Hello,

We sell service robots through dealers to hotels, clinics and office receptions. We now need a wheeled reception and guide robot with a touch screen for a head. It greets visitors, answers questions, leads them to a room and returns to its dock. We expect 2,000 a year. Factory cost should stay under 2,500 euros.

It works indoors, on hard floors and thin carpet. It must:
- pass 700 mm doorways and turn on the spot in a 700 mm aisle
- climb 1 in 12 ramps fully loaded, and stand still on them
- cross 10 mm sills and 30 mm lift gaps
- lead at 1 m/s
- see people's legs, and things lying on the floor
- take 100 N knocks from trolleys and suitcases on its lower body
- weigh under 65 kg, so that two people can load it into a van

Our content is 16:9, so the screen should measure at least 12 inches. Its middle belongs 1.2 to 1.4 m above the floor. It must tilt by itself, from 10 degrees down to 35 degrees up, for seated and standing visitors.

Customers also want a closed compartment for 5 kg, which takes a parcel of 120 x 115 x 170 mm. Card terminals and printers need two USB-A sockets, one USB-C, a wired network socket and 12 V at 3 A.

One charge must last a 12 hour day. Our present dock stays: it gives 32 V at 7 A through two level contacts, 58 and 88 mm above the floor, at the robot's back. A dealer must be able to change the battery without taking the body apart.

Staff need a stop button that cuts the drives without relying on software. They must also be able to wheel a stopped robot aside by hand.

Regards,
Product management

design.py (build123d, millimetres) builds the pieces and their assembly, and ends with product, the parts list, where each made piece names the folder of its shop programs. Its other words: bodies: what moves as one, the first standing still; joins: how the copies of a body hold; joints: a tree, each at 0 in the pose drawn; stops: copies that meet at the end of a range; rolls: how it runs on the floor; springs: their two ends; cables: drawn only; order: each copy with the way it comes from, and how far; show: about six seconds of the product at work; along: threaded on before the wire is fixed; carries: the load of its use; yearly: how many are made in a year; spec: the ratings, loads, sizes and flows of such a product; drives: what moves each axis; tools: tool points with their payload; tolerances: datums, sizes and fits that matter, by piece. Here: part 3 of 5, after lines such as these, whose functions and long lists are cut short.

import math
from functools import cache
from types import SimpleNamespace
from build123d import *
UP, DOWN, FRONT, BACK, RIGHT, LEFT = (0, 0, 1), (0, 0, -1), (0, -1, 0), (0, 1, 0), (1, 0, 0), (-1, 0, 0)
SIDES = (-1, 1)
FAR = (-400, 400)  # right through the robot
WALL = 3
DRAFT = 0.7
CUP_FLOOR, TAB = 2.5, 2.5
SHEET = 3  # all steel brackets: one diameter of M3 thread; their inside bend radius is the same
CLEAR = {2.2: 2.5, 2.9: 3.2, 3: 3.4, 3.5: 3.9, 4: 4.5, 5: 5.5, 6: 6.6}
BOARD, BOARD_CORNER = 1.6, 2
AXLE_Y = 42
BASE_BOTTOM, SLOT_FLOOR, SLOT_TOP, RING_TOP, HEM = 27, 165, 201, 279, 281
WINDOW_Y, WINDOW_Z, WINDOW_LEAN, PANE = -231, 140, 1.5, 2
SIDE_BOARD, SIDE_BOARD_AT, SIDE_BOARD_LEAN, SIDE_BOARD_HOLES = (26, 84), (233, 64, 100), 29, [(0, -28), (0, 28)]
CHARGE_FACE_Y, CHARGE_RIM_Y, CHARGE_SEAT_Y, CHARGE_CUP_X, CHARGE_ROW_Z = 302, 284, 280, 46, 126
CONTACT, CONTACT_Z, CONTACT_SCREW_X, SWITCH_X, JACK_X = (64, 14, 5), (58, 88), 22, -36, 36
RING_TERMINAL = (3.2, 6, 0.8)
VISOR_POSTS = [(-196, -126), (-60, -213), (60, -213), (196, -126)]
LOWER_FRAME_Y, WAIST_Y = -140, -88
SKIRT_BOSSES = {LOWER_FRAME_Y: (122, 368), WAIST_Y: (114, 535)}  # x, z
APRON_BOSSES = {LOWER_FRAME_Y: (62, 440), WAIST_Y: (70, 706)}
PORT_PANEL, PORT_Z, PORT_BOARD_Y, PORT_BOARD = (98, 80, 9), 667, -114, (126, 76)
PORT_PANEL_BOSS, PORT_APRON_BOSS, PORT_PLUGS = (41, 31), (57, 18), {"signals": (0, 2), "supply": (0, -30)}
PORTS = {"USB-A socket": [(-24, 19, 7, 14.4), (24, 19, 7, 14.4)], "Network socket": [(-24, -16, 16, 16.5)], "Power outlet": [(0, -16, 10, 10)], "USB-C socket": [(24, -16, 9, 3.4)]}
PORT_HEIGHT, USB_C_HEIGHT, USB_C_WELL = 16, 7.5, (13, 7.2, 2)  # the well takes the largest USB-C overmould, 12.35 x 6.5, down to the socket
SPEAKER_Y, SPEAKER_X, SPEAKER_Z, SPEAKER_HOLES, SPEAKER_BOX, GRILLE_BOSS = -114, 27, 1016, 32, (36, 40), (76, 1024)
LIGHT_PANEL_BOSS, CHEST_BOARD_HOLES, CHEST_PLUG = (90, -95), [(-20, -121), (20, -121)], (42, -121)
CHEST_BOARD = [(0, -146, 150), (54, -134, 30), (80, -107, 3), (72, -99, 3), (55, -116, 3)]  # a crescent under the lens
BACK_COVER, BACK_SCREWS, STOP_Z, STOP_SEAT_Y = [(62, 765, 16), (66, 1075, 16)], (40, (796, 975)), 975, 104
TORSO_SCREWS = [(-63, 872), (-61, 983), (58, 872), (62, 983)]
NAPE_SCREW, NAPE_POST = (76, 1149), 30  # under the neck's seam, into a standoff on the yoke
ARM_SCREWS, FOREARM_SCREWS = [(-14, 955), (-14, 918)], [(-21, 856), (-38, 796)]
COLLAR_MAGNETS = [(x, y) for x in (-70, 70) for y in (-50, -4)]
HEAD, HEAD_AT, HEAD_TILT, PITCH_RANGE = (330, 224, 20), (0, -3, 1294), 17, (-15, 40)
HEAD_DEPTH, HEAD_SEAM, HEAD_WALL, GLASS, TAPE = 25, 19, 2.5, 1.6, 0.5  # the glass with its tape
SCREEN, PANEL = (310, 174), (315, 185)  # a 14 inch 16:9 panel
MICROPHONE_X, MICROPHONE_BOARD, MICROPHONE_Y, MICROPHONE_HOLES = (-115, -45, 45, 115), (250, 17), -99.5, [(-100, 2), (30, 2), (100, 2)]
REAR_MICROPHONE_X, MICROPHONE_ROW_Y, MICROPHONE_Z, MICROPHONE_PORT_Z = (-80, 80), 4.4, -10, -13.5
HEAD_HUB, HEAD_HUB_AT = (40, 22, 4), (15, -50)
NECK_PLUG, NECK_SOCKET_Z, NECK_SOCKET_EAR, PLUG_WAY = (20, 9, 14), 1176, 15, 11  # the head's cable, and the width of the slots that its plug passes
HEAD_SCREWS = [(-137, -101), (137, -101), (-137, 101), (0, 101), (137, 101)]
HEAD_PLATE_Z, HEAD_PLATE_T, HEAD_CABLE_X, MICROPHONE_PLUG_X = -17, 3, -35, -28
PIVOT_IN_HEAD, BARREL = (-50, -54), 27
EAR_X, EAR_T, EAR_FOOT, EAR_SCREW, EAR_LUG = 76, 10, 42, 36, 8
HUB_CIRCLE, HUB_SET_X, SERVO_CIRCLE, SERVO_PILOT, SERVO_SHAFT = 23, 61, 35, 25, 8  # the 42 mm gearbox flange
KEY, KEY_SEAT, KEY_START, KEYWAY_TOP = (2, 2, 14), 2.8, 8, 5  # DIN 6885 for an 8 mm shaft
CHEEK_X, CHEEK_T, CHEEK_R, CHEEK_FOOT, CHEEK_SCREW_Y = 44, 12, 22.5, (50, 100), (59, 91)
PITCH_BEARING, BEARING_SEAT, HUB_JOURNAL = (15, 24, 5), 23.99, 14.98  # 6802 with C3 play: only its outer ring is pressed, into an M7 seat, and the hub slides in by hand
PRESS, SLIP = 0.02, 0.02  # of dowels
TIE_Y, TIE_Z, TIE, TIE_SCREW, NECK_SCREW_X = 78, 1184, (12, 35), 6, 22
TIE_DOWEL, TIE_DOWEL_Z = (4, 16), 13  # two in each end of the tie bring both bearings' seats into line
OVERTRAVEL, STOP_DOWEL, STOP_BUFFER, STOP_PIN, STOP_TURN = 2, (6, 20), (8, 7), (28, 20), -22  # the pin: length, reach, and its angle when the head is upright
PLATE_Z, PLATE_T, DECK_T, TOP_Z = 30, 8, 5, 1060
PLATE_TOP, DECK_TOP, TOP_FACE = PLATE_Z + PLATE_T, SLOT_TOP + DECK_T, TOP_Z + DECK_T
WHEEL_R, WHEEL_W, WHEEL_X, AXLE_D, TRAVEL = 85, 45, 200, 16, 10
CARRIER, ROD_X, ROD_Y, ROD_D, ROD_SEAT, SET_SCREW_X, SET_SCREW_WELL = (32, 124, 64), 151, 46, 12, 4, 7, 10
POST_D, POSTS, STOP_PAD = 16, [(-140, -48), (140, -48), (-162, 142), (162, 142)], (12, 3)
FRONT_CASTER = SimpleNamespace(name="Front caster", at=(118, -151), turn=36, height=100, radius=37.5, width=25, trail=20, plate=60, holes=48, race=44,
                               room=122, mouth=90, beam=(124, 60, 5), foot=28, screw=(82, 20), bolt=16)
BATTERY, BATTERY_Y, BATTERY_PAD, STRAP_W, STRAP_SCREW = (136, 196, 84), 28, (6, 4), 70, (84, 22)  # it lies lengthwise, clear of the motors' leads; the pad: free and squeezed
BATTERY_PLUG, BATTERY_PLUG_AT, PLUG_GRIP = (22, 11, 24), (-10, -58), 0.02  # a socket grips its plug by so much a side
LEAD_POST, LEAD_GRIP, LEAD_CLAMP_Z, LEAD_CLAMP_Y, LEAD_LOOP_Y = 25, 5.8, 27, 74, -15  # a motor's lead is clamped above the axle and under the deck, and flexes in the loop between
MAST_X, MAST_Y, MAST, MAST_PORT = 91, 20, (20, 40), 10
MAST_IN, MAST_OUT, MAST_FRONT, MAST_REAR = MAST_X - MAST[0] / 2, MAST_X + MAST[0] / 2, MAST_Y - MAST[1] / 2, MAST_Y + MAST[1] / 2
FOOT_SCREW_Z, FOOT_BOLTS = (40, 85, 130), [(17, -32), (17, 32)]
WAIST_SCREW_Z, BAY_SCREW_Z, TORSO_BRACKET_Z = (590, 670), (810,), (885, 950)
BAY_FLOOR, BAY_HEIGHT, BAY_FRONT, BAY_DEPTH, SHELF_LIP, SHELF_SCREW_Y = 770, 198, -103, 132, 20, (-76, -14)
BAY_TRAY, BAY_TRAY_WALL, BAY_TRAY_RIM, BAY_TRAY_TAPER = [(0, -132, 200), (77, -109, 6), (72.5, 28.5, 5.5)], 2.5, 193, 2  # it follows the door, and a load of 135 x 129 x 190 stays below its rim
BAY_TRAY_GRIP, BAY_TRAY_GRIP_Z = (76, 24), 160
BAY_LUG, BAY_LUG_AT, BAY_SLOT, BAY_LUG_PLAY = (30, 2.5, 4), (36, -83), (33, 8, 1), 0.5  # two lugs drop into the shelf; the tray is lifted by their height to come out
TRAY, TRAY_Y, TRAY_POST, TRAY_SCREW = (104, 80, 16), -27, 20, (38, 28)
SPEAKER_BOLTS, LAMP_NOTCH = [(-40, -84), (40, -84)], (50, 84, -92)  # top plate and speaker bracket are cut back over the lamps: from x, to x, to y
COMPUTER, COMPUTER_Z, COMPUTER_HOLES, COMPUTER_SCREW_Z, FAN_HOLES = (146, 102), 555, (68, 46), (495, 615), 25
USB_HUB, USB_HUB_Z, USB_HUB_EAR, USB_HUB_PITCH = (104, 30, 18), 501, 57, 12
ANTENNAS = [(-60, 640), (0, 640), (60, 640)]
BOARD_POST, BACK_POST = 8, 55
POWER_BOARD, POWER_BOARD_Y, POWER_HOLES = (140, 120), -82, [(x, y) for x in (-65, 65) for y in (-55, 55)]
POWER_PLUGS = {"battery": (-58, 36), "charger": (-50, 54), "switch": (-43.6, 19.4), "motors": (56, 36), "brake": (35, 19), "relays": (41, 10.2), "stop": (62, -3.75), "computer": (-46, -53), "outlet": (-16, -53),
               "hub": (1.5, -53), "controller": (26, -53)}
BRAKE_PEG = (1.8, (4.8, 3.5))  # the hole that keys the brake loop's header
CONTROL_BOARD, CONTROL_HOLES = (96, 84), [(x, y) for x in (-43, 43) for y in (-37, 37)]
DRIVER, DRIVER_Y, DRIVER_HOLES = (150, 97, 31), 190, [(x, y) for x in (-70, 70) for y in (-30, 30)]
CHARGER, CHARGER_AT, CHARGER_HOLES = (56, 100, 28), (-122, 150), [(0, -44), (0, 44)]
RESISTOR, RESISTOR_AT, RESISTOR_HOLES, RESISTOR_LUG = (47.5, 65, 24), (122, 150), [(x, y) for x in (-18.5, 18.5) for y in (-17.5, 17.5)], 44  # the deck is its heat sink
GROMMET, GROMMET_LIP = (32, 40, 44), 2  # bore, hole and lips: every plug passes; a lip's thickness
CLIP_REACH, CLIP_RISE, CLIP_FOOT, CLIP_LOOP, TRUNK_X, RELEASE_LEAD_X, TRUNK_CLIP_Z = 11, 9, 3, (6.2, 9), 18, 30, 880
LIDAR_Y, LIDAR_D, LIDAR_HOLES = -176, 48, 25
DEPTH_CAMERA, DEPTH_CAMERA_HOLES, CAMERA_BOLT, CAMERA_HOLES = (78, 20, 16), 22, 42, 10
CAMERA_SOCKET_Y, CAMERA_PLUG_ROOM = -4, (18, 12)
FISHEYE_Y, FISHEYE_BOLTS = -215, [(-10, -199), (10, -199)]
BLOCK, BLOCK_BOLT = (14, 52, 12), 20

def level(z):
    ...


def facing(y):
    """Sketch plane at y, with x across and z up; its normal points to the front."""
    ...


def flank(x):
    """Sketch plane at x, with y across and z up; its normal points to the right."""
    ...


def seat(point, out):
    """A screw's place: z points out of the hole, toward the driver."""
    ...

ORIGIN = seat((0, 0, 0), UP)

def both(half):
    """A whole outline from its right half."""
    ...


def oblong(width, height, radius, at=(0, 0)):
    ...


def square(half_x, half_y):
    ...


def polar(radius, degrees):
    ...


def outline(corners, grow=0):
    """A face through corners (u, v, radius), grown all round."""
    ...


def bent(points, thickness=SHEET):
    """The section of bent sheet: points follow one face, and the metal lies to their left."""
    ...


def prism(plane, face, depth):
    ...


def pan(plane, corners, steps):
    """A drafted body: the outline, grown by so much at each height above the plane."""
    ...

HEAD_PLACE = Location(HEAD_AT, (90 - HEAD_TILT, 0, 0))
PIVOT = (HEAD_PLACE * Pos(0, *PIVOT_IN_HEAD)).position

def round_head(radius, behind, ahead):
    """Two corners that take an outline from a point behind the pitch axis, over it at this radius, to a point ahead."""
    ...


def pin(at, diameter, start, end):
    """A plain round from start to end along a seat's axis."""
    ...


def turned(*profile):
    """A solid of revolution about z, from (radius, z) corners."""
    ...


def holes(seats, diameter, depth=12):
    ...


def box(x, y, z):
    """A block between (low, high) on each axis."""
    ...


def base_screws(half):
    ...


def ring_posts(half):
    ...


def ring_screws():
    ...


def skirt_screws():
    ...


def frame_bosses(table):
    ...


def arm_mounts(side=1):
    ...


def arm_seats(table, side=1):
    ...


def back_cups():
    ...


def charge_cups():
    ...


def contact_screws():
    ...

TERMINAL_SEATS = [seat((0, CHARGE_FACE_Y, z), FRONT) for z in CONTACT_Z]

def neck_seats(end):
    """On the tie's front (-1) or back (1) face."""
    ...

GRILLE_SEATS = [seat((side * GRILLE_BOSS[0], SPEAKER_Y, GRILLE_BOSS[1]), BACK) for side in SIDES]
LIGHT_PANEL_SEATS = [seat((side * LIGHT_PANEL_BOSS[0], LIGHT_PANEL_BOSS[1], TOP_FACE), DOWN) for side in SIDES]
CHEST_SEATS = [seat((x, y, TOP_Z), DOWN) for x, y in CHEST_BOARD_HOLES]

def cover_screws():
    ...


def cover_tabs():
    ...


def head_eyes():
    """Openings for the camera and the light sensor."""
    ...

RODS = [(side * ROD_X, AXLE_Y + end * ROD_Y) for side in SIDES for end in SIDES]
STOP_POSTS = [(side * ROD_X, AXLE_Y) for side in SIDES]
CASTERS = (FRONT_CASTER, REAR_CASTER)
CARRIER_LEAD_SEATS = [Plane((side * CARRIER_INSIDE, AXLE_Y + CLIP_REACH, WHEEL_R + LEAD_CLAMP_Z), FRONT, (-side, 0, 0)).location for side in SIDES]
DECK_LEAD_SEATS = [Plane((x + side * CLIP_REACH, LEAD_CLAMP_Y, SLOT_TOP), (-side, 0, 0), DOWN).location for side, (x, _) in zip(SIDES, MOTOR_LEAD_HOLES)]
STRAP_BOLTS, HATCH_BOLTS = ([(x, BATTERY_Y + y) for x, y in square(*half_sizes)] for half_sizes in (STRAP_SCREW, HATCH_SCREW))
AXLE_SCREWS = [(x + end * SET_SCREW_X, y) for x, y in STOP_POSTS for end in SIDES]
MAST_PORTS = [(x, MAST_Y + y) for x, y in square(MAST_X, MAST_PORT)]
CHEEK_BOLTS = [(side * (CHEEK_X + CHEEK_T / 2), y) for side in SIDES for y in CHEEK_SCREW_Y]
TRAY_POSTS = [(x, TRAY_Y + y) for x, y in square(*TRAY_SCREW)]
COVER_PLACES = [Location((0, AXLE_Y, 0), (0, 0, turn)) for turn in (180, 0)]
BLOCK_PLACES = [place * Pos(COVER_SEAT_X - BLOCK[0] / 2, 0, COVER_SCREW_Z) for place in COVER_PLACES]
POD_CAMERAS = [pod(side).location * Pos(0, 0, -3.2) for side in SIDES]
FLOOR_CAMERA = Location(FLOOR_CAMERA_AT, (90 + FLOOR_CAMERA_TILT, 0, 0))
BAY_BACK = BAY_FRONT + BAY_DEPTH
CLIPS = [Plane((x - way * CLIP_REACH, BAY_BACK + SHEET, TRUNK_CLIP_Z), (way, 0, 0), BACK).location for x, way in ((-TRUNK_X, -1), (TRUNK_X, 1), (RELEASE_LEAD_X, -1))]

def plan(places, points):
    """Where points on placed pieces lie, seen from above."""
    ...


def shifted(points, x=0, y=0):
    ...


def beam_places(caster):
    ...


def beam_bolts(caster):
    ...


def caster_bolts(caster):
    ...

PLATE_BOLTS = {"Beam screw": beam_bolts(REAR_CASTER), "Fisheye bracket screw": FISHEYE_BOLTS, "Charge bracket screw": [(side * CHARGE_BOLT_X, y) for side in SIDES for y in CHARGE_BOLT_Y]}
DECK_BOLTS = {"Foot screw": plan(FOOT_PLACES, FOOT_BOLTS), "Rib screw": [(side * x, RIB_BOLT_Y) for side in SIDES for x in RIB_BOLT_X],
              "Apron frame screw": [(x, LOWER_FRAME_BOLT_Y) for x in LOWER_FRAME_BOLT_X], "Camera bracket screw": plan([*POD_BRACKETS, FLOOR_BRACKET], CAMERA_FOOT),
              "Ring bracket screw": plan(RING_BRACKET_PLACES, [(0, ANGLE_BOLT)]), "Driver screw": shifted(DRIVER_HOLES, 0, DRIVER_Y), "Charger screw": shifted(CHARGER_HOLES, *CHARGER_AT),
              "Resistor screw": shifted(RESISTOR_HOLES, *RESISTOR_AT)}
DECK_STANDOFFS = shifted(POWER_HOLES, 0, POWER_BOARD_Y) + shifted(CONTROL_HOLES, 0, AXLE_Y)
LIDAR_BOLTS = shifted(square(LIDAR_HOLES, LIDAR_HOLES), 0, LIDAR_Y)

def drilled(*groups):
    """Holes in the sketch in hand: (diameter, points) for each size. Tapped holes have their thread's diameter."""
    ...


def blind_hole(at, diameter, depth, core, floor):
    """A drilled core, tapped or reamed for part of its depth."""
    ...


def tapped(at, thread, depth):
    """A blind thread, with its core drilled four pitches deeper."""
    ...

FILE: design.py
def make_waist_plate():
    (skirt_x, skirt_z), (apron_x, apron_z) = SKIRT_BOSSES[WAIST_Y], APRON_BOSSES[WAIST_Y]
    low, high, narrow = WAIST_SCREW_Z[0] - 12, WAIST_SCREW_Z[1] + 12, MAST_IN - 9
    with BuildPart() as plate:
        with BuildSketch(facing(WAIST_Y)):
            add(outline(both([(skirt_x + 7, skirt_z - 10, 5), (skirt_x + 7, skirt_z + 9, 5), (narrow, low - 10, 3), (narrow, high + 8, 3), (apron_x + 7, high + 14, 3), (apron_x + 7, apron_z + 8, 4)])))
            add(drilled((CLEAR[3.5], [(side * x, z) for side in SIDES for x, z in ((skirt_x, skirt_z), (apron_x, apron_z))])), mode=Mode.SUBTRACT)
        extrude(amount=-SHEET)
        with BuildSketch(level(low)):
            add(bent([(-MAST_IN, MAST_Y + 10), (-MAST_IN, WAIST_Y), (MAST_IN, WAIST_Y), (MAST_IN, MAST_Y + 10)]))
        extrude(amount=high - low)
        add(prism(facing(WAIST_Y + 5), outline(oblong(104, 130, 12, (0, (low + high) / 2))), 10), mode=Mode.SUBTRACT)
        add(holes([seat((0, MAST_Y, z), RIGHT) for z in WAIST_SCREW_Z], 4, MAST_X), mode=Mode.SUBTRACT)
    return plate.part


COMPUTER_POSTS, USB_HUB_SCREWS = shifted(square(*COMPUTER_HOLES), 0, COMPUTER_Z), [(side * USB_HUB_EAR, USB_HUB_Z) for side in SIDES]


def make_computer_plate():
    low, high = COMPUTER_SCREW_Z[0] - 12, ANTENNAS[0][1] + 12
    with BuildPart() as plate:
        with BuildSketch(facing(MAST_REAR)):
            add(outline(oblong(2 * MAST_OUT, high - low, 6, (0, (low + high) / 2))))
            add(outline(oblong(104, 70, 10, (0, COMPUTER_Z))), mode=Mode.SUBTRACT)
            add(drilled((3, COMPUTER_POSTS + USB_HUB_SCREWS), (CLEAR[5], ANTENNAS), (CLEAR[4], [(side * MAST_X, z) for side in SIDES for z in COMPUTER_SCREW_Z])), mode=Mode.SUBTRACT)
        extrude(amount=-SHEET)
    return plate.part


SHELF_SCREW_Z = (BAY_FLOOR - 12, BAY_FLOOR + BAY_HEIGHT + 12)


def make_bay_liner():
    rear = BAY_BACK + SHEET
    with BuildPart() as liner:
        with BuildSketch(level(BAY_FLOOR - SHELF_LIP)):
            add(bent([(MAST_IN, BAY_FRONT + 4), (MAST_IN, rear), (-MAST_IN, rear), (-MAST_IN, BAY_FRONT + 4)]))
        extrude(amount=BAY_HEIGHT + 2 * SHELF_LIP)
        add(holes([seat((0, MAST_Y, z), RIGHT) for z in BAY_SCREW_Z + TORSO_BRACKET_Z], 4, MAST_X), mode=Mode.SUBTRACT)
        add(holes([seat((0, y, z), RIGHT) for y in SHELF_SCREW_Y for z in SHELF_SCREW_Z], CLEAR[3], MAST_X), mode=Mode.SUBTRACT)
        add(holes([seat((side * BACK_SCREWS[0], rear, z), BACK) for side in SIDES for z in BACK_SCREWS[1]] + CLIPS, 3, 4), mode=Mode.SUBTRACT)
    return liner.part


def make_bay_shelf():
    """Floor of the chest bay, with slots for the tray's lugs; turned over it is the roof, on whose front lip the door's magnets hold."""
    half = MAST_IN - SHEET
    with BuildPart() as shelf:
        with BuildSketch(facing(BAY_BACK - 4)):
            add(bent([(half, -SHELF_LIP), (half, 0), (-half, 0), (-half, -SHELF_LIP)]))
        extrude(amount=BAY_DEPTH - 14)
        with BuildSketch(flank(0)):
            add(bent([(BAY_FRONT + 20, 0), (BAY_FRONT, 0), (BAY_FRONT, -SHELF_LIP)]))
        extrude(amount=half - 7, both=True)
        add(holes([seat((0, y, SHELF_SCREW_Z[0] - BAY_FLOOR), RIGHT) for y in SHELF_SCREW_Y], 3, MAST_X), mode=Mode.SUBTRACT)
        with BuildSketch():
            with Locations([(side * BAY_LUG_AT[0], BAY_LUG_AT[1] - BAY_LUG[1] / 2 - BAY_LUG_PLAY) for side in SIDES]):
                RectangleRounded(*BAY_SLOT, align=(Align.CENTER, Align.MIN))
        extrude(amount=-SHEET, mode=Mode.SUBTRACT)
    return shelf.part


def bay_tray_body(inset=0):
    return pan(level(0), both(BAY_TRAY), [(inset, -BAY_TRAY_TAPER - inset), (BAY_TRAY_RIM + inset, -inset)])


def bay_tray_grip(grow=0):
    """The hand hole in the tray's front wall."""
    return pan(facing(BAY_TRAY[1][1]), oblong(*BAY_TRAY_GRIP, BAY_TRAY_GRIP[1] / 2 - 1, (0, BAY_TRAY_GRIP_Z)), [(0, grow), (40, grow + 40 * math.tan(math.radians(DRAFT)))])


def make_bay_tray():
    """A bin that holds the load when the robot stops short, and keeps spills off the boards below. The roof keeps it from tipping, and the shut door from jumping."""
    with BuildPart() as tray:
        add(bay_tray_body())
        fillet(tray.edges().group_by(Axis.Z)[0], BAY_TRAY_WALL)
        add([bay_tray_body(BAY_TRAY_WALL), bay_tray_grip()], mode=Mode.SUBTRACT)
        with BuildSketch():
            with Locations([(side * BAY_LUG_AT[0], BAY_LUG_AT[1]) for side in SIDES]):
                RectangleRounded(*BAY_LUG[:2], 1)
        extrude(amount=-BAY_LUG[2], taper=DRAFT)
    return tray.part


def make_torso_bracket():
    (front_y, low), (_, high), (rear_y, _), (top_y, _) = TORSO_SCREWS
    with BuildPart() as bracket:
        with BuildSketch(flank(0)):
            add(outline([(front_y - 8, low - 10, 7), (rear_y + 8, low - 10, 7), (top_y + 8, high + 10, 7), (front_y - 8, high + 10, 7)]))
            add(outline(oblong(46, high - low - 20, 10, (-30, (low + high) / 2))), mode=Mode.SUBTRACT)
            add(drilled((3, TORSO_SCREWS), (CLEAR[4], [(MAST_Y, z) for z in TORSO_BRACKET_Z])), mode=Mode.SUBTRACT)
        extrude(amount=SHEET)
    return bracket.part


SPEAKERS = [(side * SPEAKER_X, SPEAKER_Z) for side in SIDES]
SPEAKER_EARS = [(x + end * SPEAKER_HOLES / 2, z + end * SPEAKER_HOLES / 2) for x, z in SPEAKERS for end in SIDES]


def make_speaker_bracket():
    with BuildPart() as bracket:
        with BuildSketch(flank(0)):
            add(bent([(SPEAKER_BOLTS[0][1] + 8, TOP_Z), (SPEAKER_Y, TOP_Z), (SPEAKER_Y, SPEAKER_Z - 24)]))
        extrude(amount=LAMP_NOTCH[0], both=True)
        with BuildSketch(facing(SPEAKER_Y)):
            with Locations((0, SPEAKER_Z)):
                RectangleRounded(2 * GRILLE_BOSS[0] + 14, 48, 4)
        extrude(amount=-SHEET)
        with BuildSketch(facing(SPEAKER_Y)):
            add(drilled((SPEAKER_BOX[0] + 0.6, SPEAKERS), (3, SPEAKER_EARS), (CLEAR[3.5], [(side * GRILLE_BOSS[0], GRILLE_BOSS[1]) for side in SIDES])))
        extrude(amount=-SHEET, mode=Mode.SUBTRACT)
        add(holes([seat((x, y, TOP_Z), UP) for x, y in SPEAKER_BOLTS], 4, 4), mode=Mode.SUBTRACT)
    return bracket.part


def make_neck_tray():
    half, wing = TRAY[0] / 2 + SHEET, COLLAR_MAGNETS[-1][0] + 8
    with BuildPart() as tray:
        with BuildSketch(facing(0)):
            add(bent([(-wing, TRAY[2]), (-half, TRAY[2]), (-half, 0), (half, 0), (half, TRAY[2]), (wing, TRAY[2])]))
        extrude(amount=TRAY[1] / 2, both=True)
        add(holes([seat((x, y, 0), UP) for x, y in square(*TRAY_SCREW)], CLEAR[3], 4), mode=Mode.SUBTRACT)
    return tray.part


def make_charging_contact():
    with BuildPart() as contact:
        with BuildSketch():
            RectangleRounded(*CONTACT[:2], 4)
            add(drilled((3, [(k * CONTACT_SCREW_X, 0) for k in (-1, 0, 1)])), mode=Mode.SUBTRACT)
        extrude(amount=CONTACT[2])
    return contact.part


# ---------------------------------------------------------------- pitch joint: all

PITCH_DOWN, PITCH_UP = PITCH_RANGE[0] - HEAD_TILT, PITCH_RANGE[1] - HEAD_TILT
STOP_RADIUS, STOP_BORE = SERVO_CIRCLE / 2, STOP_DOWEL[0] - PRESS
STOP_SPREAD = OVERTRAVEL + math.degrees(math.asin((STOP_DOWEL[0] + STOP_BUFFER[0]) / 2 / STOP_RADIUS))
STOP_HOLES = [polar(STOP_RADIUS, turn) for turn in (STOP_TURN - PITCH_RANGE[0] + STOP_SPREAD, STOP_TURN - PITCH_RANGE[1] - STOP_SPREAD)]
STOP_PIN_SEAT = seat((0, 0, HUB_SET_X), (*polar(1, 90 - STOP_TURN), 0))  # in the idle hub
SERVO_HOLES = [polar(SERVO_CIRCLE / 2, 45 + 90 * k) for k in range(4)]
HUB_HOLES = [polar(HUB_CIRCLE / 2, 45 + 90 * k) for k in range(4)]
TIE_HOLES, TIE_DOWEL_HOLES = ([(TIE_Y - PIVOT.Y, TIE_Z + end * half - PIVOT.Z) for end in SIDES] for half in (TIE_SCREW, TIE_DOWEL_Z))
NAPE_HOLE = (NAPE_SCREW[0] - PIVOT.Y, NAPE_SCREW[1] - PIVOT.Z)
TIE_DOWEL_CORE, TIE_DOWEL_DEPTH = (TIE_DOWEL[0] - 0.2, 11), 9  # as drilled, and how far it is reamed
CHEEK_THREAD, TIE_THREAD, SERVO_RECESS, CHEEK_BORE = 14, 11, 2.5, 21
HUB_BODY, HUB_FLANGE, HUB_PILOT = 18, (32, 5.5), 4


def cheek_outline():
    """About the pitch axis: a round head, a leaning throat and a straight leg."""
    leg = [(64, 1204, 8), (64, 1150, 40), (CHEEK_FOOT[0], TOP_FACE + 22, 40), (CHEEK_FOOT[0], TOP_FACE), (CHEEK_FOOT[1], TOP_FACE), (CHEEK_FOOT[1], TOP_FACE + 22, 40), (92, 1150, 40), (92, 1202, 14)]
    return [(y - PIVOT.Y, z - PIVOT.Z, *r) for y, z, *r in round_head(CHEEK_R, leg[-1], leg[0]) + leg]


def counterbore(at, diameter, depth):
    """A seat with a lead-in of 0.4."""
    return pin(at, diameter, -depth, 1) + at * Solid.make_cone(diameter / 2, diameter / 2 + 1.4, 1.4, level(-0.4))


def make_cheek(side):
    """Its inner face lies on z = 0; the bearing's seat opens outward, to +z on the right and -z on the left."""
    outer = seat((0, 0, side * CHEEK_T), (0, 0, side))
    with BuildPart() as cheek:
        with BuildSketch():
            add(outline(cheek_outline()))
            add(drilled((CHEEK_BORE, [(0, 0)]), (CLEAR[4], TIE_HOLES), (TIE_DOWEL[0] + SLIP, TIE_DOWEL_HOLES), (3, [NAPE_HOLE])), mode=Mode.SUBTRACT)
            add(drilled((CLEAR[3], SERVO_HOLES)) if side > 0 else drilled((STOP_BORE, STOP_HOLES)), mode=Mode.SUBTRACT)
        extrude(amount=side * CHEEK_T)
        add(counterbore(outer, BEARING_SEAT, PITCH_BEARING[2]), mode=Mode.SUBTRACT)
        if side > 0:
            add(counterbore(seat((0, 0, 0), DOWN), SERVO_PILOT, SERVO_RECESS), mode=Mode.SUBTRACT)
        add([tapped(seat((y - PIVOT.Y, TOP_FACE - PIVOT.Z, side * CHEEK_T / 2), FRONT), 5, CHEEK_THREAD) for y in CHEEK_SCREW_Y], mode=Mode.SUBTRACT)
    return cheek.part


def make_drive_cheek():
    return make_cheek(1)


def make_idle_cheek():
    return make_cheek(-1)


def make_yoke_tie():
    with BuildPart() as tie:
        Box(2 * CHEEK_X, *TIE)
        add([tapped(seat((side * CHEEK_X, 0, end * TIE_SCREW), (side, 0, 0)), 4, TIE_THREAD) for side in SIDES for end in SIDES], mode=Mode.SUBTRACT)
        dowels = [seat((side * CHEEK_X, 0, end * TIE_DOWEL_Z), (side, 0, 0)) for side in SIDES for end in SIDES]
        add([blind_hole(at, TIE_DOWEL[0] - PRESS, TIE_DOWEL_DEPTH, *TIE_DOWEL_CORE) for at in dowels], mode=Mode.SUBTRACT)
        add(holes([seat((side * NECK_SCREW_X, 0, 0), BACK) for side in SIDES], CLEAR[3.5]), mode=Mode.SUBTRACT)
        add(holes([seat((side * NECK_SOCKET_EAR, 0, NECK_SOCKET_Z - TIE_Z), BACK) for side in SIDES], 3), mode=Mode.SUBTRACT)
    return tie.part


HUB_SHOULDER, HUB_SPIGOT = CHEEK_X + CHEEK_T, PITCH_BEARING[0] - 2 * SLIP
HUB_START = HUB_SHOULDER - PITCH_BEARING[2] - 1


def make_hub(driven):
    """Along z, at its distance from the middle of the neck; +x points up the head."""
    journal, shoulder, flange = HUB_JOURNAL / 2, HUB_SHOULDER, EAR_X - HUB_FLANGE[1]
    pilot, end = HUB_SPIGOT / 2, EAR_X + HUB_PILOT
    with BuildPart() as hub:
        with BuildSketch(Plane.XZ):
            Polygon((0, HUB_START), (journal - 0.5, HUB_START), (journal, HUB_START + 0.5), (journal, shoulder), (HUB_BODY / 2, shoulder), (HUB_BODY / 2, flange), (HUB_FLANGE[0] / 2, flange),
                    (HUB_FLANGE[0] / 2, EAR_X), (pilot, EAR_X), (pilot, end - 0.5), (pilot - 0.5, end), (0, end), align=None)
        revolve(axis=Axis.Z)
        add(holes([seat((x, y, EAR_X), UP) for x, y in HUB_HOLES], 3, HUB_FLANGE[1]), mode=Mode.SUBTRACT)
        if driven:  # a bore and keyway for the servo's shaft, and a set screw on the key
            add([pin(ORIGIN, SERVO_SHAFT, 0, 100), box((0, KEYWAY_TOP), (-KEY[0] / 2, KEY[0] / 2), (0, 100)), pin(seat((0, 0, HUB_SET_X), RIGHT), 4, 0, 20)], mode=Mode.SUBTRACT)
        else:  # a reamed hole for the stop pin
            add(pin(STOP_PIN_SEAT, STOP_BORE, -20, 20), mode=Mode.SUBTRACT)
    return hub.part


def make_drive_hub():
    return make_hub(True)


def make_idle_hub():
    return make_hub(False)


EAR_BASE = PIVOT_IN_HEAD[1] - HEAD_PLATE_Z


def ear_outline():
    return both([(EAR_FOOT, EAR_BASE), (EAR_FOOT, EAR_BASE + EAR_LUG), (BARREL - 2, EAR_BASE + EAR_LUG, 5), (BARREL - 2, BARREL - 2, BARREL - 2)])


def make_head_ear():
    """The footed plate that fixes the head to a hub, about the pitch axis."""
    with BuildPart() as ear:
        with BuildSketch():
            add(outline(ear_outline()))
            add(drilled((PITCH_BEARING[0], [(0, 0)]), (CLEAR[3], HUB_HOLES)), mode=Mode.SUBTRACT)
        extrude(amount=EAR_T)
        chamfer(ear.edges().filter_by(GeomType.CIRCLE).filter_by(lambda e: e.is_closed and e.radius > CLEAR[3]), 0.4)
        add(holes([seat((end * EAR_SCREW, EAR_BASE, EAR_T / 2), FRONT) for end in SIDES], CLEAR[4], EAR_LUG + 1), mode=Mode.SUBTRACT)
    return ear.part


EAR_BOLTS = [(x, PIVOT_IN_HEAD[0] + y) for x, y in square(EAR_X + EAR_T / 2, EAR_SCREW)]


def make_head_plate():
    x, y = HEAD_SCREWS[-1]
    with BuildPart() as plate:
        with BuildSketch():
            add(outline(both([(x - 9, 6 - y, 2), (x - 9, -y - 5.5, 2), (x + 7, -y - 5.5, 4), (x + 7, y + 5.5, 4)])))
            add([outline(oblong(92, 84, 10, (side * 62, 40))) for side in SIDES] + [outline(oblong(120, 48, 10, (0, PIVOT_IN_HEAD[0])))], mode=Mode.SUBTRACT)
            add(drilled((CLEAR[2.9], HEAD_SCREWS), (5.4, EAR_BOLTS)), mode=Mode.SUBTRACT)
        extrude(amount=HEAD_PLATE_T)
    return plate.part


# ---------------------------------------------------------------- boards, bare: all

def make_board(size, mounts, hole=3.2, slots=()):
    with BuildPart() as board:
        with BuildSketch():
            RectangleRounded(*size, BOARD_CORNER)
            add(drilled((hole, mounts)) + list(slots), mode=Mode.SUBTRACT)
        extrude(amount=BOARD)
    return board.part


def make_power_board():
    return make_board(POWER_BOARD, POWER_HOLES, slots=drilled((BRAKE_PEG[0], shifted([BRAKE_PEG[1]], *POWER_PLUGS["brake"]))))


def make_controller_board():
    return make_board(CONTROL_BOARD, CONTROL_HOLES)


PORT_HOLES = square(*PORT_PANEL_BOSS) + square(*PORT_APRON_BOSS)
# Where the sockets' legs and pegs go through: across, up, width, height
SOCKET_LEGS = {"USB-A socket": [(1.8, -6.6, 2.3, 1.3), (1.8, 6.6, 2.3, 1.3), (-2.4, 0, 1.3, 2.3)], "Network socket": [(side * 5.7, -1.8, 3.45, 3.45) for side in SIDES], "Power outlet": [(0, 0, 1.6, 1.6), (0, 3.6, 1.6, 1.6)]}


def make_port_board():
    legs = [outline(oblong(w, h, min(w, h) / 2 - 0.05, (x + u, y + v))) for name, table in SOCKET_LEGS.items() for x, y, _, _ in PORTS[name] for u, v, w, h in table]
    return make_board(PORT_BOARD, PORT_HOLES, slots=legs)


def make_side_light_board():
    return make_board(SIDE_BOARD, SIDE_BOARD_HOLES)


def make_chest_light_board():
    with BuildPart() as board:
        with BuildSketch():
            add(outline(both(CHEST_BOARD)))
            add(drilled((3.2, CHEST_BOARD_HOLES)), mode=Mode.SUBTRACT)
        extrude(amount=BOARD)
    return board.part


def make_microphone_board():
    return make_board(MICROPHONE_BOARD, MICROPHONE_HOLES, 2.7)


# ---------------------------------------------------------------- bought parts, to their outer sizes


def hexagon(across_flats, start, end):
    return prism(level(start), outline([polar(across_flats / math.sqrt(3), 60 * k) for k in range(6)]), end - start)


def assembled(solids, cuts=()):
    with BuildPart() as unit:
        add(solids)
        if cuts:
            add(cuts, mode=Mode.SUBTRACT)
    return unit.part


@cache
def make_screw(name):
    """A screw by its standard's name; its origin is the face that bears on the work."""
    standard, size = name.split()
    d, length = map(float, size.strip("M").split("x"))
    r, tip = d / 2, [(0, -length), (0.39 * d, -length), (d / 2, 0.11 * d - length)]
    if standard == "ISO4026":
        return assembled([turned(*tip, (r, 0), (0, 0))], [hexagon(r, -0.4 * d, 1)])
    if standard == "ISO10642":
        return assembled([turned(*tip, (r, -0.62 * d), (1.12 * d, 0), (0, 0))], [hexagon(0.66 * d, -0.4 * d, 1)])
    if standard == "ISO4762":
        return assembled([turned(*tip, (r, 0), (r + 1.5, 0), (r + 1.5, d), (0, d))], [hexagon(d - 1, 0.5 * d, 2 * d)])
    if standard == "TAPPING":
        head = turned((0, -length), (0.1 * d, -length), (r, 0.8 * d - length), (r, 0), (0.94 * d, 0), (0.94 * d, 0.45 * d), (0.62 * d, 0.83 * d), (0, 0.83 * d))
        return assembled([head], [Rot(0, 0, turn) * box((-r, r), (-0.1 * d, 0.1 * d), (0.4 * d, d)) for turn in (0, 90)])
    rim = {3: 2.85, 4: 3.8, 5: 4.75, 6: 5.25}[d]  # ISO 7380 button head
    return assembled([turned(*tip, (r, 0), (rim, 0), (rim, 0.08 * d), (0.9 * rim, 0.22 * d), (0.42 * d, 0.55 * d), (0, 0.55 * d))], [hexagon(0.63 * d, 0.2 * d, d)])


def make_tube(bore, outside, length):
    return assembled([pin(ORIGIN, outside, 0, length)], [pin(ORIGIN, bore, 0, length)])


def make_disc(diameter, length):
    return assembled([pin(ORIGIN, diameter, 0, length)])


def make_dowel(diameter, length):
    r = diameter / 2
    return assembled([turned((0, 0), (r - 0.3, 0), (r, 1), (r, length - 1), (r - 0.3, length), (0, length))])


def make_nut(thread, across_flats, height):
    return assembled([hexagon(across_flats, 0, height)], [pin(ORIGIN, thread, 0, height)])


STUD, STANDOFF_THREAD = 4.5, 7


def make_standoff(length):
    return assembled([hexagon(5.5, 0, length), pin(ORIGIN, 3, -STUD, 0)], [pin(ORIGIN, 3, length - STANDOFF_THREAD, length)])


def make_lock_nut():
    """M4, with a nylon insert."""
    return assembled([hexagon(7, 0, 3.2), turned((0, 3.2), (3.3, 3.2), (3.3, 4.5), (2.8, 5), (0, 5))], [pin(ORIGIN, 4, 0, 5)])


def make_grommet(bore, hole, lips):
    """For a plate that lies on z = 0."""
    inner, groove, lip = bore / 2, hole / 2, lips / 2
    return assembled([turned((inner, -GROMMET_LIP), (lip, -GROMMET_LIP), (lip, 0), (groove, 0), (groove, DECK_T), (lip, DECK_T), (lip, DECK_T + GROMMET_LIP), (inner, DECK_T + GROMMET_LIP))])


def make_cable_clip(bore=CLIP_LOOP[0]):
    """Its screw is at the origin, and the cable runs along y."""
    loop = seat((CLIP_REACH, 0, CLIP_RISE), BACK)
    solids = [box((-4.5, CLIP_REACH + 3), (-4.5, 4.5), (0, CLIP_FOOT)), box((CLIP_REACH - 3, CLIP_REACH + 3), (-4.5, 4.5), (0, CLIP_RISE)), pin(loop, CLIP_LOOP[1], -4.5, 4.5)]
    return assembled(solids, [pin(loop, bore, -5, 5), pin(ORIGIN, CLEAR[3], 0, CLIP_FOOT)])


def make_clinch_nut():
    return assembled([turned((2, -0.9), (2.7, -0.9), (2.7, 0), (3.95, 0), (3.95, 2), (2, 2))])


AXLE_SHOULDER = ROD_X + CARRIER[0] / 2 - WHEEL_X
AXLE_END, AXLE_FLAT, AXLE_NUT, RIM_R = AXLE_SHOULDER - CARRIER[0] - 11, 6.5, (16, 24, 8), 66


def make_hub_stator():
    """Axle, wound stator and lead bore of the hub motor; z points outward and x up."""
    r = AXLE_D / 2
    axle = turned((4, AXLE_END), (r - 1, AXLE_END), (r - 0.02, AXLE_END + 1), (r - 0.02, AXLE_SHOULDER), (12, AXLE_SHOULDER), (12, -5), (38, -5), (38, -13), (57, -13), (57, 13), (38, 13), (38, 5),
                  (r, 5), (r, 19), (0, 19), (0, -10), (4, -10))
    return assembled([axle], [box((-r - 1, -AXLE_FLAT), (-r, r), (AXLE_SHOULDER - CARRIER[0] + 3, AXLE_SHOULDER - 3))])


def make_hub_rotor():
    half = WHEEL_W / 2 - 1
    drum = turned((12.05, -half), (RIM_R, -half), (RIM_R, half), (22, half), (20, half + 1), (0, half + 1), (0, 19.5), (8.05, 19.5), (8.05, 10), (18, 10), (18, 17), (57.6, 17), (57.6, -17), (21, -17), (21, -10), (12.05, -10))
    return assembled([drum], [pin(seat((*polar(RIM_R - 4, 60 * k), half), UP), 5, -1.5, 1) for k in range(6)])


def make_tyre():
    half = WHEEL_W / 2
    with BuildPart() as tyre:
        with BuildSketch(Plane.XZ):
            add(outline([(RIM_R, -half), (WHEEL_R, -half, 9), (WHEEL_R, half, 9), (RIM_R, half)]))
            with Locations((WHEEL_R, -7), (WHEEL_R, 7)):
                Rectangle(4, 2.5, mode=Mode.SUBTRACT)
        revolve(axis=Axis.Z)
    return tyre.part


def caster_axle(caster):
    return seat((0, caster.trail, caster.radius), RIGHT)


def make_caster_plate(caster):
    top, rim = caster.height, caster.race / 2
    plate = prism(level(top - 3), outline(oblong(caster.plate, caster.plate, 5)), 3)
    race = turned((5.05, top - 3), (5.05, top - 10), (rim, top - 10), (rim, top - 3))
    return assembled([plate, race], [*holes(upon(caster_bolts(caster), top), CLEAR[4], 4), pin(ORIGIN, 16, top - 4, top)])


def make_caster_fork(caster):
    top, rim, inside, root = caster.height, caster.race / 2 - 1, caster.width / 2 + 1, 0.3 * caster.race
    crown = turned((0, top - 15), (rim, top - 15), (rim, top - 10.05), (5, top - 10.05), (5, top - 3.95), (7.5, top - 3.95), (7.5, top - 1), (0, top - 1))
    leg = outline([(-root, top - 14), (caster.trail - 5, caster.radius - 7, 6), (caster.trail + 9, caster.radius - 7, 6), (root, top - 14)])
    return assembled([crown, *(prism(flank(side * inside), leg, side * 2.5) for side in SIDES), pin(caster_axle(caster), 6, -inside - 3, inside + 3)])


def make_caster_wheel(caster):
    tread, hub = caster.width / 2, caster.width / 2 + 0.9
    with BuildPart() as wheel:
        with BuildSketch(Plane.XZ):
            add(outline([(3.03, -hub), (8, -hub), (9, -tread), (caster.radius, -tread, 4), (caster.radius, tread, 4), (9, tread), (8, hub), (3.03, hub)]))
        revolve(axis=Axis.Z)
    return wheel.part


def make_battery():
    x, y, z = BATTERY
    return assembled([prism(level(0), outline(oblong(x, y, 6)), z) & prism(flank(-x), outline(oblong(y + 0.2, z, 4, (0, z / 2))), 2 * x) & prism(facing(y), outline(oblong(x + 0.2, z + 2, 5, (0, z / 2))), 2 * y)],
                     [Pos(*BATTERY_PLUG_AT, z - BATTERY_SOCKET) * make_battery_plug(-PLUG_GRIP)])


BATTERY_SOCKET = 8


def make_battery_plug(grow=0):
    """Keyed by two cut corners."""
    width, depth, height = BATTERY_PLUG
    corners = [(-width / 2, -depth / 2), (width / 2 - 3, -depth / 2), (width / 2, 3 - depth / 2), (width / 2, depth / 2 - 3), (width / 2 - 3, depth / 2), (-width / 2, depth / 2)]
    return assembled([prism(level(0), outline(corners, grow), height)])


def make_finned_unit(size, mounts, body_size):
    """A cased power unit on a flange, with cooling fins."""
    (x, y), z = body_size, size[2]
    fins = [box((u - 1, u + 1), (-y / 2, y / 2), (z - 9, z)) for u in range(-int(x / 2) + 3, int(x / 2), 8)]
    return assembled([prism(level(0), outline(oblong(*size[:2], 3)), SHEET), box((-x / 2, x / 2), (-y / 2, y / 2), (0, z - 8)), *fins], holes([seat((u, v, 0), UP) for u, v in mounts], CLEAR[4], 4))


def make_wheel_driver():
    return make_finned_unit(DRIVER, DRIVER_HOLES, (DRIVER[0] - 22, DRIVER[1]))


def make_charge_regulator():
    return make_finned_unit(CHARGER, CHARGER_HOLES, (CHARGER[0], CHARGER[1] - 24))


def make_brake_resistor():
    """A ribbed case on a flange, with a solder lug in each end."""
    x, y, z = RESISTOR
    grooves = [box((u - 1, u + 1), FAR, (z - 3, z)) for u in range(-8, 9, 4)]
    return assembled([prism(level(0), outline(oblong(x, y, 2)), SHEET), box((-13.5, 13.5), (-y / 2, y / 2), (0, z)), pin(seat((0, 0, z / 2), BACK), 4, -RESISTOR_LUG, RESISTOR_LUG)],
                     grooves + holes(upon(RESISTOR_HOLES, 0), CLEAR[4], 4))


def make_lidar():
    """It hangs through the deck, with its scanning head in the slot."""
    r, low = LIDAR_D / 2, SLOT_FLOOR + 5 - DECK_TOP
    can = turned((0, low), (r - 6, low), (r - 3.5, low + 3), (r - 2, low + 17), (r, low + 18), (r, 9), (r - 2, 11), (0, 11))
    return assembled([can, prism(level(0), outline(oblong(60, 60, 5)), 3)], holes([seat((x, y, 0), UP) for x, y in square(LIDAR_HOLES, LIDAR_HOLES)], CLEAR[3], 4))


def make_depth_camera():
    """It looks along +z from its face at z = 0."""
    width, height, depth = DEPTH_CAMERA
    eyes = [pin(seat((x, 0, 0), UP), d, -1, 1) for x, d in ((-27, 6), (-11, 9), (12, 3), (26, 6))]
    socket = prism(level(-depth), outline(oblong(8.4, 2.6, 1.2, (0, CAMERA_SOCKET_Y))), 6.2)  # USB-C
    return assembled([prism(level(-depth), outline(oblong(width, height, height / 2 - 1)), depth)], [*eyes, socket] + holes([seat((side * DEPTH_CAMERA_HOLES, 0, -depth), UP) for side in SIDES], 3, 7))


def make_camera():
    case = prism(level(0), outline(oblong(28, 28, 3)), 10)
    return assembled([case, turned((0, 10), (6, 10), (6, 17), (4, 18.5), (0, 19))], holes([seat((side * CAMERA_HOLES, 0, 0), UP) for side in SIDES], CLEAR[3]))


def make_head_camera():
    return assembled([box((-14, 14), (-4.5, 4.5), (-1.5, 0)), box((-4, 4), (-4, 4), (0, 5)), turned((0, 5), (3.6, 5), (3.6, 9.8), (2.4, 9.8), (2, 9.2), (0, 9.5))], holes([seat((side * 11, 0, 0), UP) for side in SIDES], CLEAR[2.2]))


def make_touch_glass():
    """The cover glass's black border."""
    clear = [outline(oblong(*SCREEN, 0)), *head_eyes()]
    return assembled([prism(level(TAPE - GLASS), outline(oblong(*HEAD), -3.4), GLASS - TAPE)], [prism(level(-GLASS), face, 2 * GLASS) for face in clear])


def make_display_panel():
    ledge = -GLASS - HEAD_WALL
    module = prism(level(ledge - 3), outline(oblong(*PANEL, 1)), 3 + HEAD_WALL + TAPE)
    return assembled([prism(level(ledge), outline(oblong(*SCREEN, 0)), -ledge), module, Pos(HEAD_CABLE_X, PIVOT_IN_HEAD[0]) * box((-15, 15), (-5, 5), (ledge - 5, ledge))])


def make_computer():
    """Board, sockets and heat sink; the board's underside is z = 0."""
    x, y = COMPUTER
    sockets = [box((u, u + 15), (y / 2 - 18, y / 2), (BOARD, 14)) for u in (-56, -36, -16, 22, 42)] + [box((u, u + 20), (-y / 2, 8 - y / 2), (BOARD, 9)) for u in (-52, -22, 8, 36)]
    sink = [box((-30, 30), (-30, 30), (BOARD, 6)), *(box((u - 0.7, u + 0.7), (-30, 30), (6, 16)) for u in range(-18, 19, 4)), *(box((u - 4, u + 4), (-30, 30), (6, 16)) for u in (-26, 26))]
    mounts = holes([seat((u, v, 0), UP) for u, v in square(*COMPUTER_HOLES)], 3.2, 3) + holes([seat((u, v, 16), UP) for u, v in square(FAN_HOLES, FAN_HOLES)], 3, 8)
    return assembled([prism(level(0), outline(oblong(x, y, 3)), BOARD), *sockets, *sink], mounts)


def make_usb_hub():
    """It lies on z = 0, with seven sockets and its supply in the side toward -y."""
    x, y, z = USB_HUB
    mouths = [Pos(USB_HUB_PITCH * (k - 3.5), -y / 2, z / 2) * box((-2.55, 2.55), (0, 9), (-6.25, 6.25)) for k in range(8)]
    return assembled([prism(level(0), outline(oblong(x, y, 2)), z), prism(level(0), outline(oblong(2 * USB_HUB_EAR + 10, 12, 3)), 2)],
                     mouths + holes([seat((side * USB_HUB_EAR, 0, 0), UP) for side in SIDES], CLEAR[3]))


def make_head_hub():
    x, y, z = HEAD_HUB
    return assembled([prism(level(-BOARD), outline(oblong(x, y, 2)), BOARD), box((-4, 4), (-4, 4), (-3, 0)), *(box((u - 4, u + 4), (v - 2.5, v + 2.5), (-z, 0)) for u, v in square(x / 2 - 6, y / 2 - 2.5))])


def make_neck_plug(grow=0):
    """Its nose lies below z = 0, keyed by two cut corners."""
    width, depth, height = NECK_PLUG
    nose = both([(width / 2 - 4, 2 - depth / 2), (width / 2 - 2, 0), (width / 2 - 2, depth / 2 - 2)])
    return assembled([prism(level(0), outline(oblong(width, depth, 2)), height), prism(level(0), outline(nose, grow), -6)])


def make_neck_socket():
    """Its mouth lies at z = 0, and its ears against the face toward -y."""
    width, depth, height = NECK_PLUG
    ears = prism(facing(2 - depth / 2), outline(oblong(2 * NECK_SOCKET_EAR + 8, 8, 3.9)), 2)
    return assembled([box((-width / 2 - 1.5, width / 2 + 1.5), (-depth / 2, depth / 2), (-height, 0)), ears],
                     [make_neck_plug(-PLUG_GRIP), *holes([seat((side * NECK_SOCKET_EAR, 0, 0), BACK) for side in SIDES], CLEAR[3])])


def make_fan():
    frame = prism(level(0), outline(oblong(60, 60, 4)), 10) - pin(ORIGIN, 57, 0, 10)
    blades = [Rot(0, 0, 360 * k / 7) * Location((20, 0, 5), (35, 0, 0)) * box((-9, 8.2), (-6, 6), (-0.5, 0.5)) for k in range(7)]
    struts = [Rot(0, 0, turn) * box((-29.5, 29.5), (-1, 1), (0, 1)) for turn in (0, 90)]
    return assembled([frame, pin(ORIGIN, 25, 0, 9.5), *blades, *struts], holes([seat((u, v, 0), UP) for u, v in square(FAN_HOLES, FAN_HOLES)], CLEAR[3]))


ANTENNA_STUD = 9


def make_antenna():
    return assembled([turned((0, -ANTENNA_STUD), (2.5, -ANTENNA_STUD), (2.5, 0), (4.5, 0), (4.5, 14), (3.5, 42), (2, 44), (0, 44))])

def make_speaker():
    cone_face = turned((0, 5), (5, 4), (15, 9), (17, 9), (17, 11), (0, 11))
    ears = holes([seat((end * SPEAKER_HOLES / 2, end * SPEAKER_HOLES / 2, 0), UP) for end in SIDES], CLEAR[3])
    return assembled([prism(level(0), outline(oblong(40, 40, 4)), 3), pin(ORIGIN, 37, 0, 10), pin(ORIGIN, SPEAKER_BOX[0], -SPEAKER_BOX[1], 0)], [cone_face, *ears])


def make_stop_button():
    return assembled([turned((0, -38), (9, -38), (9, -16), (11, -16), (11, 0), (14.5, 0), (14.5, 5), (10, 5), (10, 11), (16, 11), (16, 17), (12, 20), (0, 21))])


def make_panel_unit(thread, mouth):
    """A round switch or socket that a nut holds in a panel."""
    r = thread / 2
    return assembled([turned((0, -20), (r - 2, -20), (r - 2, -13), (r, -13), (r, 0), (r + 1.5, 0), (r + 1.5, 1), (r, 2), (0, 2))], [pin(ORIGIN, thread - 4, 2 - mouth, 3)])


def make_socket(name):
    """An upright socket on the port board, with its mouth and tongue."""
    _, _, width, height = PORTS[name][0]
    mouth = {"USB-A socket": box((-2.55, 2.55), (-6.25, 6.25), (7, 17)) - box((-2.2, -0.4), (-5.5, 5.5), (0, 15)),
             "Network socket": box((-5.85, 5.85), (-3.5, 3.4), (3, 17)) + box((-3, 3), (-6.5, 0), (3, 17)),
             "Power outlet": pin(ORIGIN, 6, 7, 17) - pin(ORIGIN, 2, 0, 15),
             "USB-C socket": prism(level(USB_C_HEIGHT - 6.2), outline(oblong(8.4, 2.6, 1.2)), 8) - box((-3.3, 3.3), (-0.35, 0.35), (0, USB_C_HEIGHT - 1.5))}[name]
    return assembled([prism(level(0), outline(oblong(width, height, 0.6)), USB_C_HEIGHT if name == "USB-C socket" else PORT_HEIGHT)], [mouth])


SERVO_LENGTH = 68


def make_servo_case():
    """Its flange lies on z = 0, and its shaft leaves toward +z."""
    case = turned((0, -SERVO_LENGTH), (17, -SERVO_LENGTH), (19, 2 - SERVO_LENGTH), (19, -36), (21, -36), (21, 0), (SERVO_PILOT / 2 - 0.02, 0), (SERVO_PILOT / 2 - 0.02, 2),
                  (4.03, 2), (4.03, -6), (7.1, -6), (7.1, -10.2), (0, -10.2))
    return assembled([case], holes([seat((x, y, 0), UP) for x, y in SERVO_HOLES], 3, 7))


def make_servo_output():
    r = SERVO_SHAFT / 2 - 0.01
    return assembled([turned((0, -10.1), (7, -10.1), (7, -6.05), (r, -6.05), (r, 22.5), (r - 0.5, 23), (0, 23))], [make_shaft_key()])


def make_shaft_key():
    """As it lies in the servo's shaft."""
    width, height, length = KEY
    return assembled([prism(flank(KEY_SEAT), outline(oblong(width, length, width / 2, (0, KEY_START + length / 2))), height)])


# ---------------------------------------------------------------- places of all copies

HERE = [Location()]


def upon(points, z, out=UP):
    return [seat((x, y, z), out) for x, y in points]


def lifted(seats, height):
    return [at * Pos(0, 0, height) for at in seats]


def within(places, seats):
    return [place * at for place in places for at in seats]


WHEELS = [seat((side * WHEEL_X, AXLE_Y, WHEEL_R), (side, 0, 0)) for side in SIDES]
CARRIERS = [Pos(x, y, WHEEL_R) for x, y in STOP_POSTS]
MICROPHONE_PLACE = HEAD_PLACE * Location((0, MICROPHONE_Y, MICROPHONE_Z), (180, 0, 0))
NECK_PLUG_PLACE = Pos(0, TIE_Y + TIE[0] / 2 + NECK_PLUG[1] / 2, NECK_SOCKET_Z)
BATTERY_PLUG_PLACE = Pos(BATTERY_PLUG_AT[0], BATTERY_Y + BATTERY_PLUG_AT[1], PLATE_Z + BATTERY[2] - BATTERY_SOCKET)
DISPLAY_BACK = -GLASS - HEAD_WALL - 3
AXIS = Pos(PIVOT) * flank(0).location  # x to the back, y up, z along the pitch axis
HUBS = [seat(PIVOT, (side, 0, 0)) * Rot(0, 0, -side * HEAD_TILT) for side in SIDES]
IDLE_HUB, DRIVE_HUB = HUBS
EARS = [Pos(PIVOT) * Plane(origin=(x, 0, 0), x_dir=-HEAD_PLACE.y_axis.direction, z_dir=RIGHT).location for x in (-EAR_X - EAR_T, EAR_X)]
BEARINGS = lifted(HUBS, CHEEK_X + CHEEK_T - PITCH_BEARING[2])
STOP_SEATS = [AXIS * seat((x, y, -CHEEK_X - CHEEK_T), DOWN) for x, y in STOP_HOLES]
NAPE_SEATS = [seat((side * (CHEEK_X + CHEEK_T), *NAPE_SCREW), (side, 0, 0)) for side in SIDES]
COMPUTER_PLACE = Location((0, MAST_REAR + SHEET + BOARD_POST, COMPUTER_Z), (90, 180, 0))
PORT_PLACE = Pos(0, 0, PORT_Z) * facing(PORT_BOARD_Y + BOARD).location
CHARGE_UNITS = [seat((x, CHARGE_FACE_Y, CHARGE_ROW_Z), BACK) for x in (SWITCH_X, JACK_X)]
BOARD_SEATS = upon(DECK_STANDOFFS, DECK_TOP)
COMPUTER_SEATS = [seat((x, MAST_REAR + SHEET, z), BACK) for x, z in COMPUTER_POSTS]
RING_POST = RING_TOP - WALL - DECK_TOP


def across_mast(levels, over=0):
    """On the uprights' outer faces, or on what lies over them."""
    return [seat((side * (MAST_OUT + over), MAST_Y, z), (side, 0, 0)) for side in SIDES for z in levels]


# Screws: standard size and seats. Those that go into tapped metal have a nylon locking patch, which these names leave out
SCREWS = {
    "Plate screw": ("ISO7380 M6x20", upon(POSTS, PLATE_Z, DOWN)),
    "Rod screw": ("ISO7380 M6x16", upon(RODS, PLATE_Z, DOWN)),
    "Deck screw": ("ISO7380 M6x20", upon(RODS + POSTS, DECK_TOP)),
    "Stop post screw": ("ISO7380 M6x20", upon(STOP_POSTS, DECK_TOP)),
    "Axle set screw": ("ISO4026 M6x12", upon(AXLE_SCREWS, WHEEL_R - AXLE_FLAT - 12, DOWN)),
    **{f"{caster.name} screw": (f"ISO7380 M4x{caster.bolt}", within(beam_places(caster), upon(caster_bolts(caster), caster.height + caster.beam[2]))) for caster in CASTERS},
    "Front beam screw": ("ISO7380 M4x12", upon(beam_bolts(FRONT_CASTER), PLATE_TOP + FRONT_CASTER.beam[2])),
    "Lead clamp screw": ("ISO7380 M3x8", lifted(CARRIER_LEAD_SEATS + DECK_LEAD_SEATS, LEAD_POST + CLIP_FOOT)),
    **{name: ("ISO7380 M4x8", upon(points, PLATE_TOP + SHEET)) for name, points in PLATE_BOLTS.items()},
    "Hatch screw": ("ISO7380 M5x10", upon(HATCH_BOLTS, PLATE_Z - SHEET, DOWN)),
    "Strap screw": ("ISO7380 M3x6", upon(STRAP_BOLTS, PLATE_Z + SHEET)),
    **{name: ("ISO7380 M4x8", upon(points, DECK_TOP + SHEET)) for name, points in DECK_BOLTS.items()},
    "Block screw": ("ISO7380 M4x12", upon(plan(BLOCK_PLACES, [(0, end * BLOCK_BOLT) for end in SIDES]), DECK_TOP)),
    "Mast screw": ("ISO7380 M5x16", upon(MAST_PORTS, SLOT_TOP, DOWN)),
    "Top screw": ("ISO7380 M5x16", upon(MAST_PORTS, TOP_FACE)),
    "Cheek screw": ("ISO7380 M5x16", upon(CHEEK_BOLTS, TOP_Z, DOWN)),
    "Foot cross screw": ("ISO7380 M4x25", across_mast([DECK_TOP + z for z in FOOT_SCREW_Z])),
    "Waist cross screw": ("ISO7380 M4x25", across_mast(WAIST_SCREW_Z)),
    "Bay cross screw": ("ISO7380 M4x25", across_mast(BAY_SCREW_Z)),
    "Bracket cross screw": ("ISO7380 M4x30", across_mast(TORSO_BRACKET_Z, SHEET)),
    "Rib cross screw": ("ISO4762 M4x50", [seat((side * MAST_X, MAST_REAR + SHEET, z), BACK) for side in SIDES for z in COMPUTER_SCREW_Z]),
    "USB hub screw": ("ISO7380 M3x6", [seat((x, MAST_REAR - 2, z), FRONT) for x, z in USB_HUB_SCREWS]),
    "Neck socket screw": ("ISO7380 M3x8", [seat((side * NECK_SOCKET_EAR, TIE_Y + TIE[0] / 2 + 2, NECK_SOCKET_Z), BACK) for side in SIDES]),
    "Shelf screw": ("ISO7380 M3x6", [seat((side * MAST_IN, y, z), (side, 0, 0)) for side in SIDES for y in SHELF_SCREW_Y for z in SHELF_SCREW_Z]),
    "Speaker bracket screw": ("ISO7380 M4x8", upon(SPEAKER_BOLTS, TOP_FACE)),
    "Tie screw": ("ISO7380 M4x20", [AXIS * seat((x, y, side * (CHEEK_X + CHEEK_T)), (0, 0, side)) for side in SIDES for x, y in TIE_HOLES]),
    "Ear screw": ("ISO7380 M4x16", within([HEAD_PLACE], upon(EAR_BOLTS, HEAD_PLATE_Z - EAR_LUG, DOWN))),
    "Hub set screw": ("ISO4026 M4x4", [DRIVE_HUB * seat((KEY_SEAT + KEY[1] + 4, 0, HUB_SET_X), RIGHT)]),
    "Servo screw": ("ISO7380 M3x16", within([AXIS], upon(SERVO_HOLES, CHEEK_X + CHEEK_T))),
    "Hub screw": ("ISO7380 M3x16", within(HUBS, upon(HUB_HOLES, EAR_X + EAR_T))),
    "Fisheye screw": ("ISO7380 M3x16", [seat((side * CAMERA_HOLES, FISHEYE_Y - 10, WINDOW_Z), FRONT) for side in SIDES]),
    "Fan screw": ("ISO7380 M3x16", within([COMPUTER_PLACE], upon(square(FAN_HOLES, FAN_HOLES), 26))),
    "Lidar screw": ("ISO7380 M3x8", upon(LIDAR_BOLTS, DECK_TOP + 3)),
    "Depth camera screw": ("ISO7380 M3x8", within([*POD_CAMERAS, FLOOR_CAMERA], upon([(side * DEPTH_CAMERA_HOLES, 0) for side in SIDES], -DEPTH_CAMERA[2] - SHEET, DOWN))),
    "Speaker screw": ("ISO7380 M3x6", [seat((x, SPEAKER_Y - 3, z), FRONT) for x, z in SPEAKER_EARS]),
    "Tray screw": ("ISO7380 M3x8", upon(TRAY_POSTS, TOP_FACE + TRAY_POST + SHEET)),
    "Ring top screw": ("ISO7380 M3x8", ring_posts("front") + ring_posts("rear")),
    "Visor screw": ("ISO7380 M3x8", upon(VISOR_POSTS, RING_TOP - WALL + TAB)),
    "Cover screw": ("ISO7380 M3x8", within(COVER_PLACES, lifted(cover_screws(), WALL))),
    "Cover tab screw": ("ISO7380 M3x8", within(COVER_PLACES, lifted(cover_tabs(), TAB))),
    "Charge panel screw": ("ISO7380 M3x6", lifted(charge_cups(), CUP_FLOOR)),
    "Torso screw": ("ISO7380 M3x6", [seat((side * (MAST_OUT + SHEET + CUP_FLOOR), y, z), (side, 0, 0)) for side in SIDES for y, z in TORSO_SCREWS]),
    "Nape screw": ("ISO7380 M3x8", lifted(NAPE_SEATS, NAPE_POST + CUP_FLOOR)),
    "Back cover screw": ("ISO7380 M3x8", lifted(back_cups(), CUP_FLOOR)),
    "Board screw": ("ISO7380 M3x6", lifted(BOARD_SEATS, BOARD_POST + BOARD)),
    "Chest board screw": ("ISO7380 M3x6", lifted(CHEST_SEATS, BOARD_POST + BOARD)),
    "Computer screw": ("ISO7380 M3x6", lifted(COMPUTER_SEATS, BOARD_POST + BOARD)),
    "Contact screw": ("ISO7380 M3x8", contact_screws()),
    "Terminal screw": ("ISO7380 M3x6", lifted(TERMINAL_SEATS, BOARD_POST + RING_TERMINAL[2])),
    "Clip screw": ("ISO7380 M3x6", lifted(CLIPS, CLIP_FOOT)),
    "Skirt screw": ("ISO10642 M3x8", skirt_screws()),
    "Ring screw": ("ISO10642 M3x8", ring_screws()),
    "Base screw": ("TAPPING 3.5x16", lifted(base_screws("front") + base_screws("rear"), DECK_T)),
    "Light panel screw": ("TAPPING 3.5x16", lifted(LIGHT_PANEL_SEATS, DECK_T)),
    "Neck screw": ("TAPPING 3.5x25", lifted(neck_seats(1), CUP_FLOOR)),
    "Skirt boss screw": ("TAPPING 3.5x13", lifted(frame_bosses(SKIRT_BOSSES), SHEET)),
    "Apron screw": ("TAPPING 3.5x13", lifted(frame_bosses(APRON_BOSSES), SHEET)),
    "Grille screw": ("TAPPING 3.5x13", lifted(GRILLE_SEATS, SHEET)),
    "Arm mount screw": ("TAPPING 3.5x13", lifted(arm_mounts(-1) + arm_mounts(1), CUP_FLOOR)),
    "Arm screw": ("TAPPING 2.9x13", lifted([at for side in SIDES for at in arm_seats(ARM_SCREWS + FOREARM_SCREWS, side)], CUP_FLOOR)),
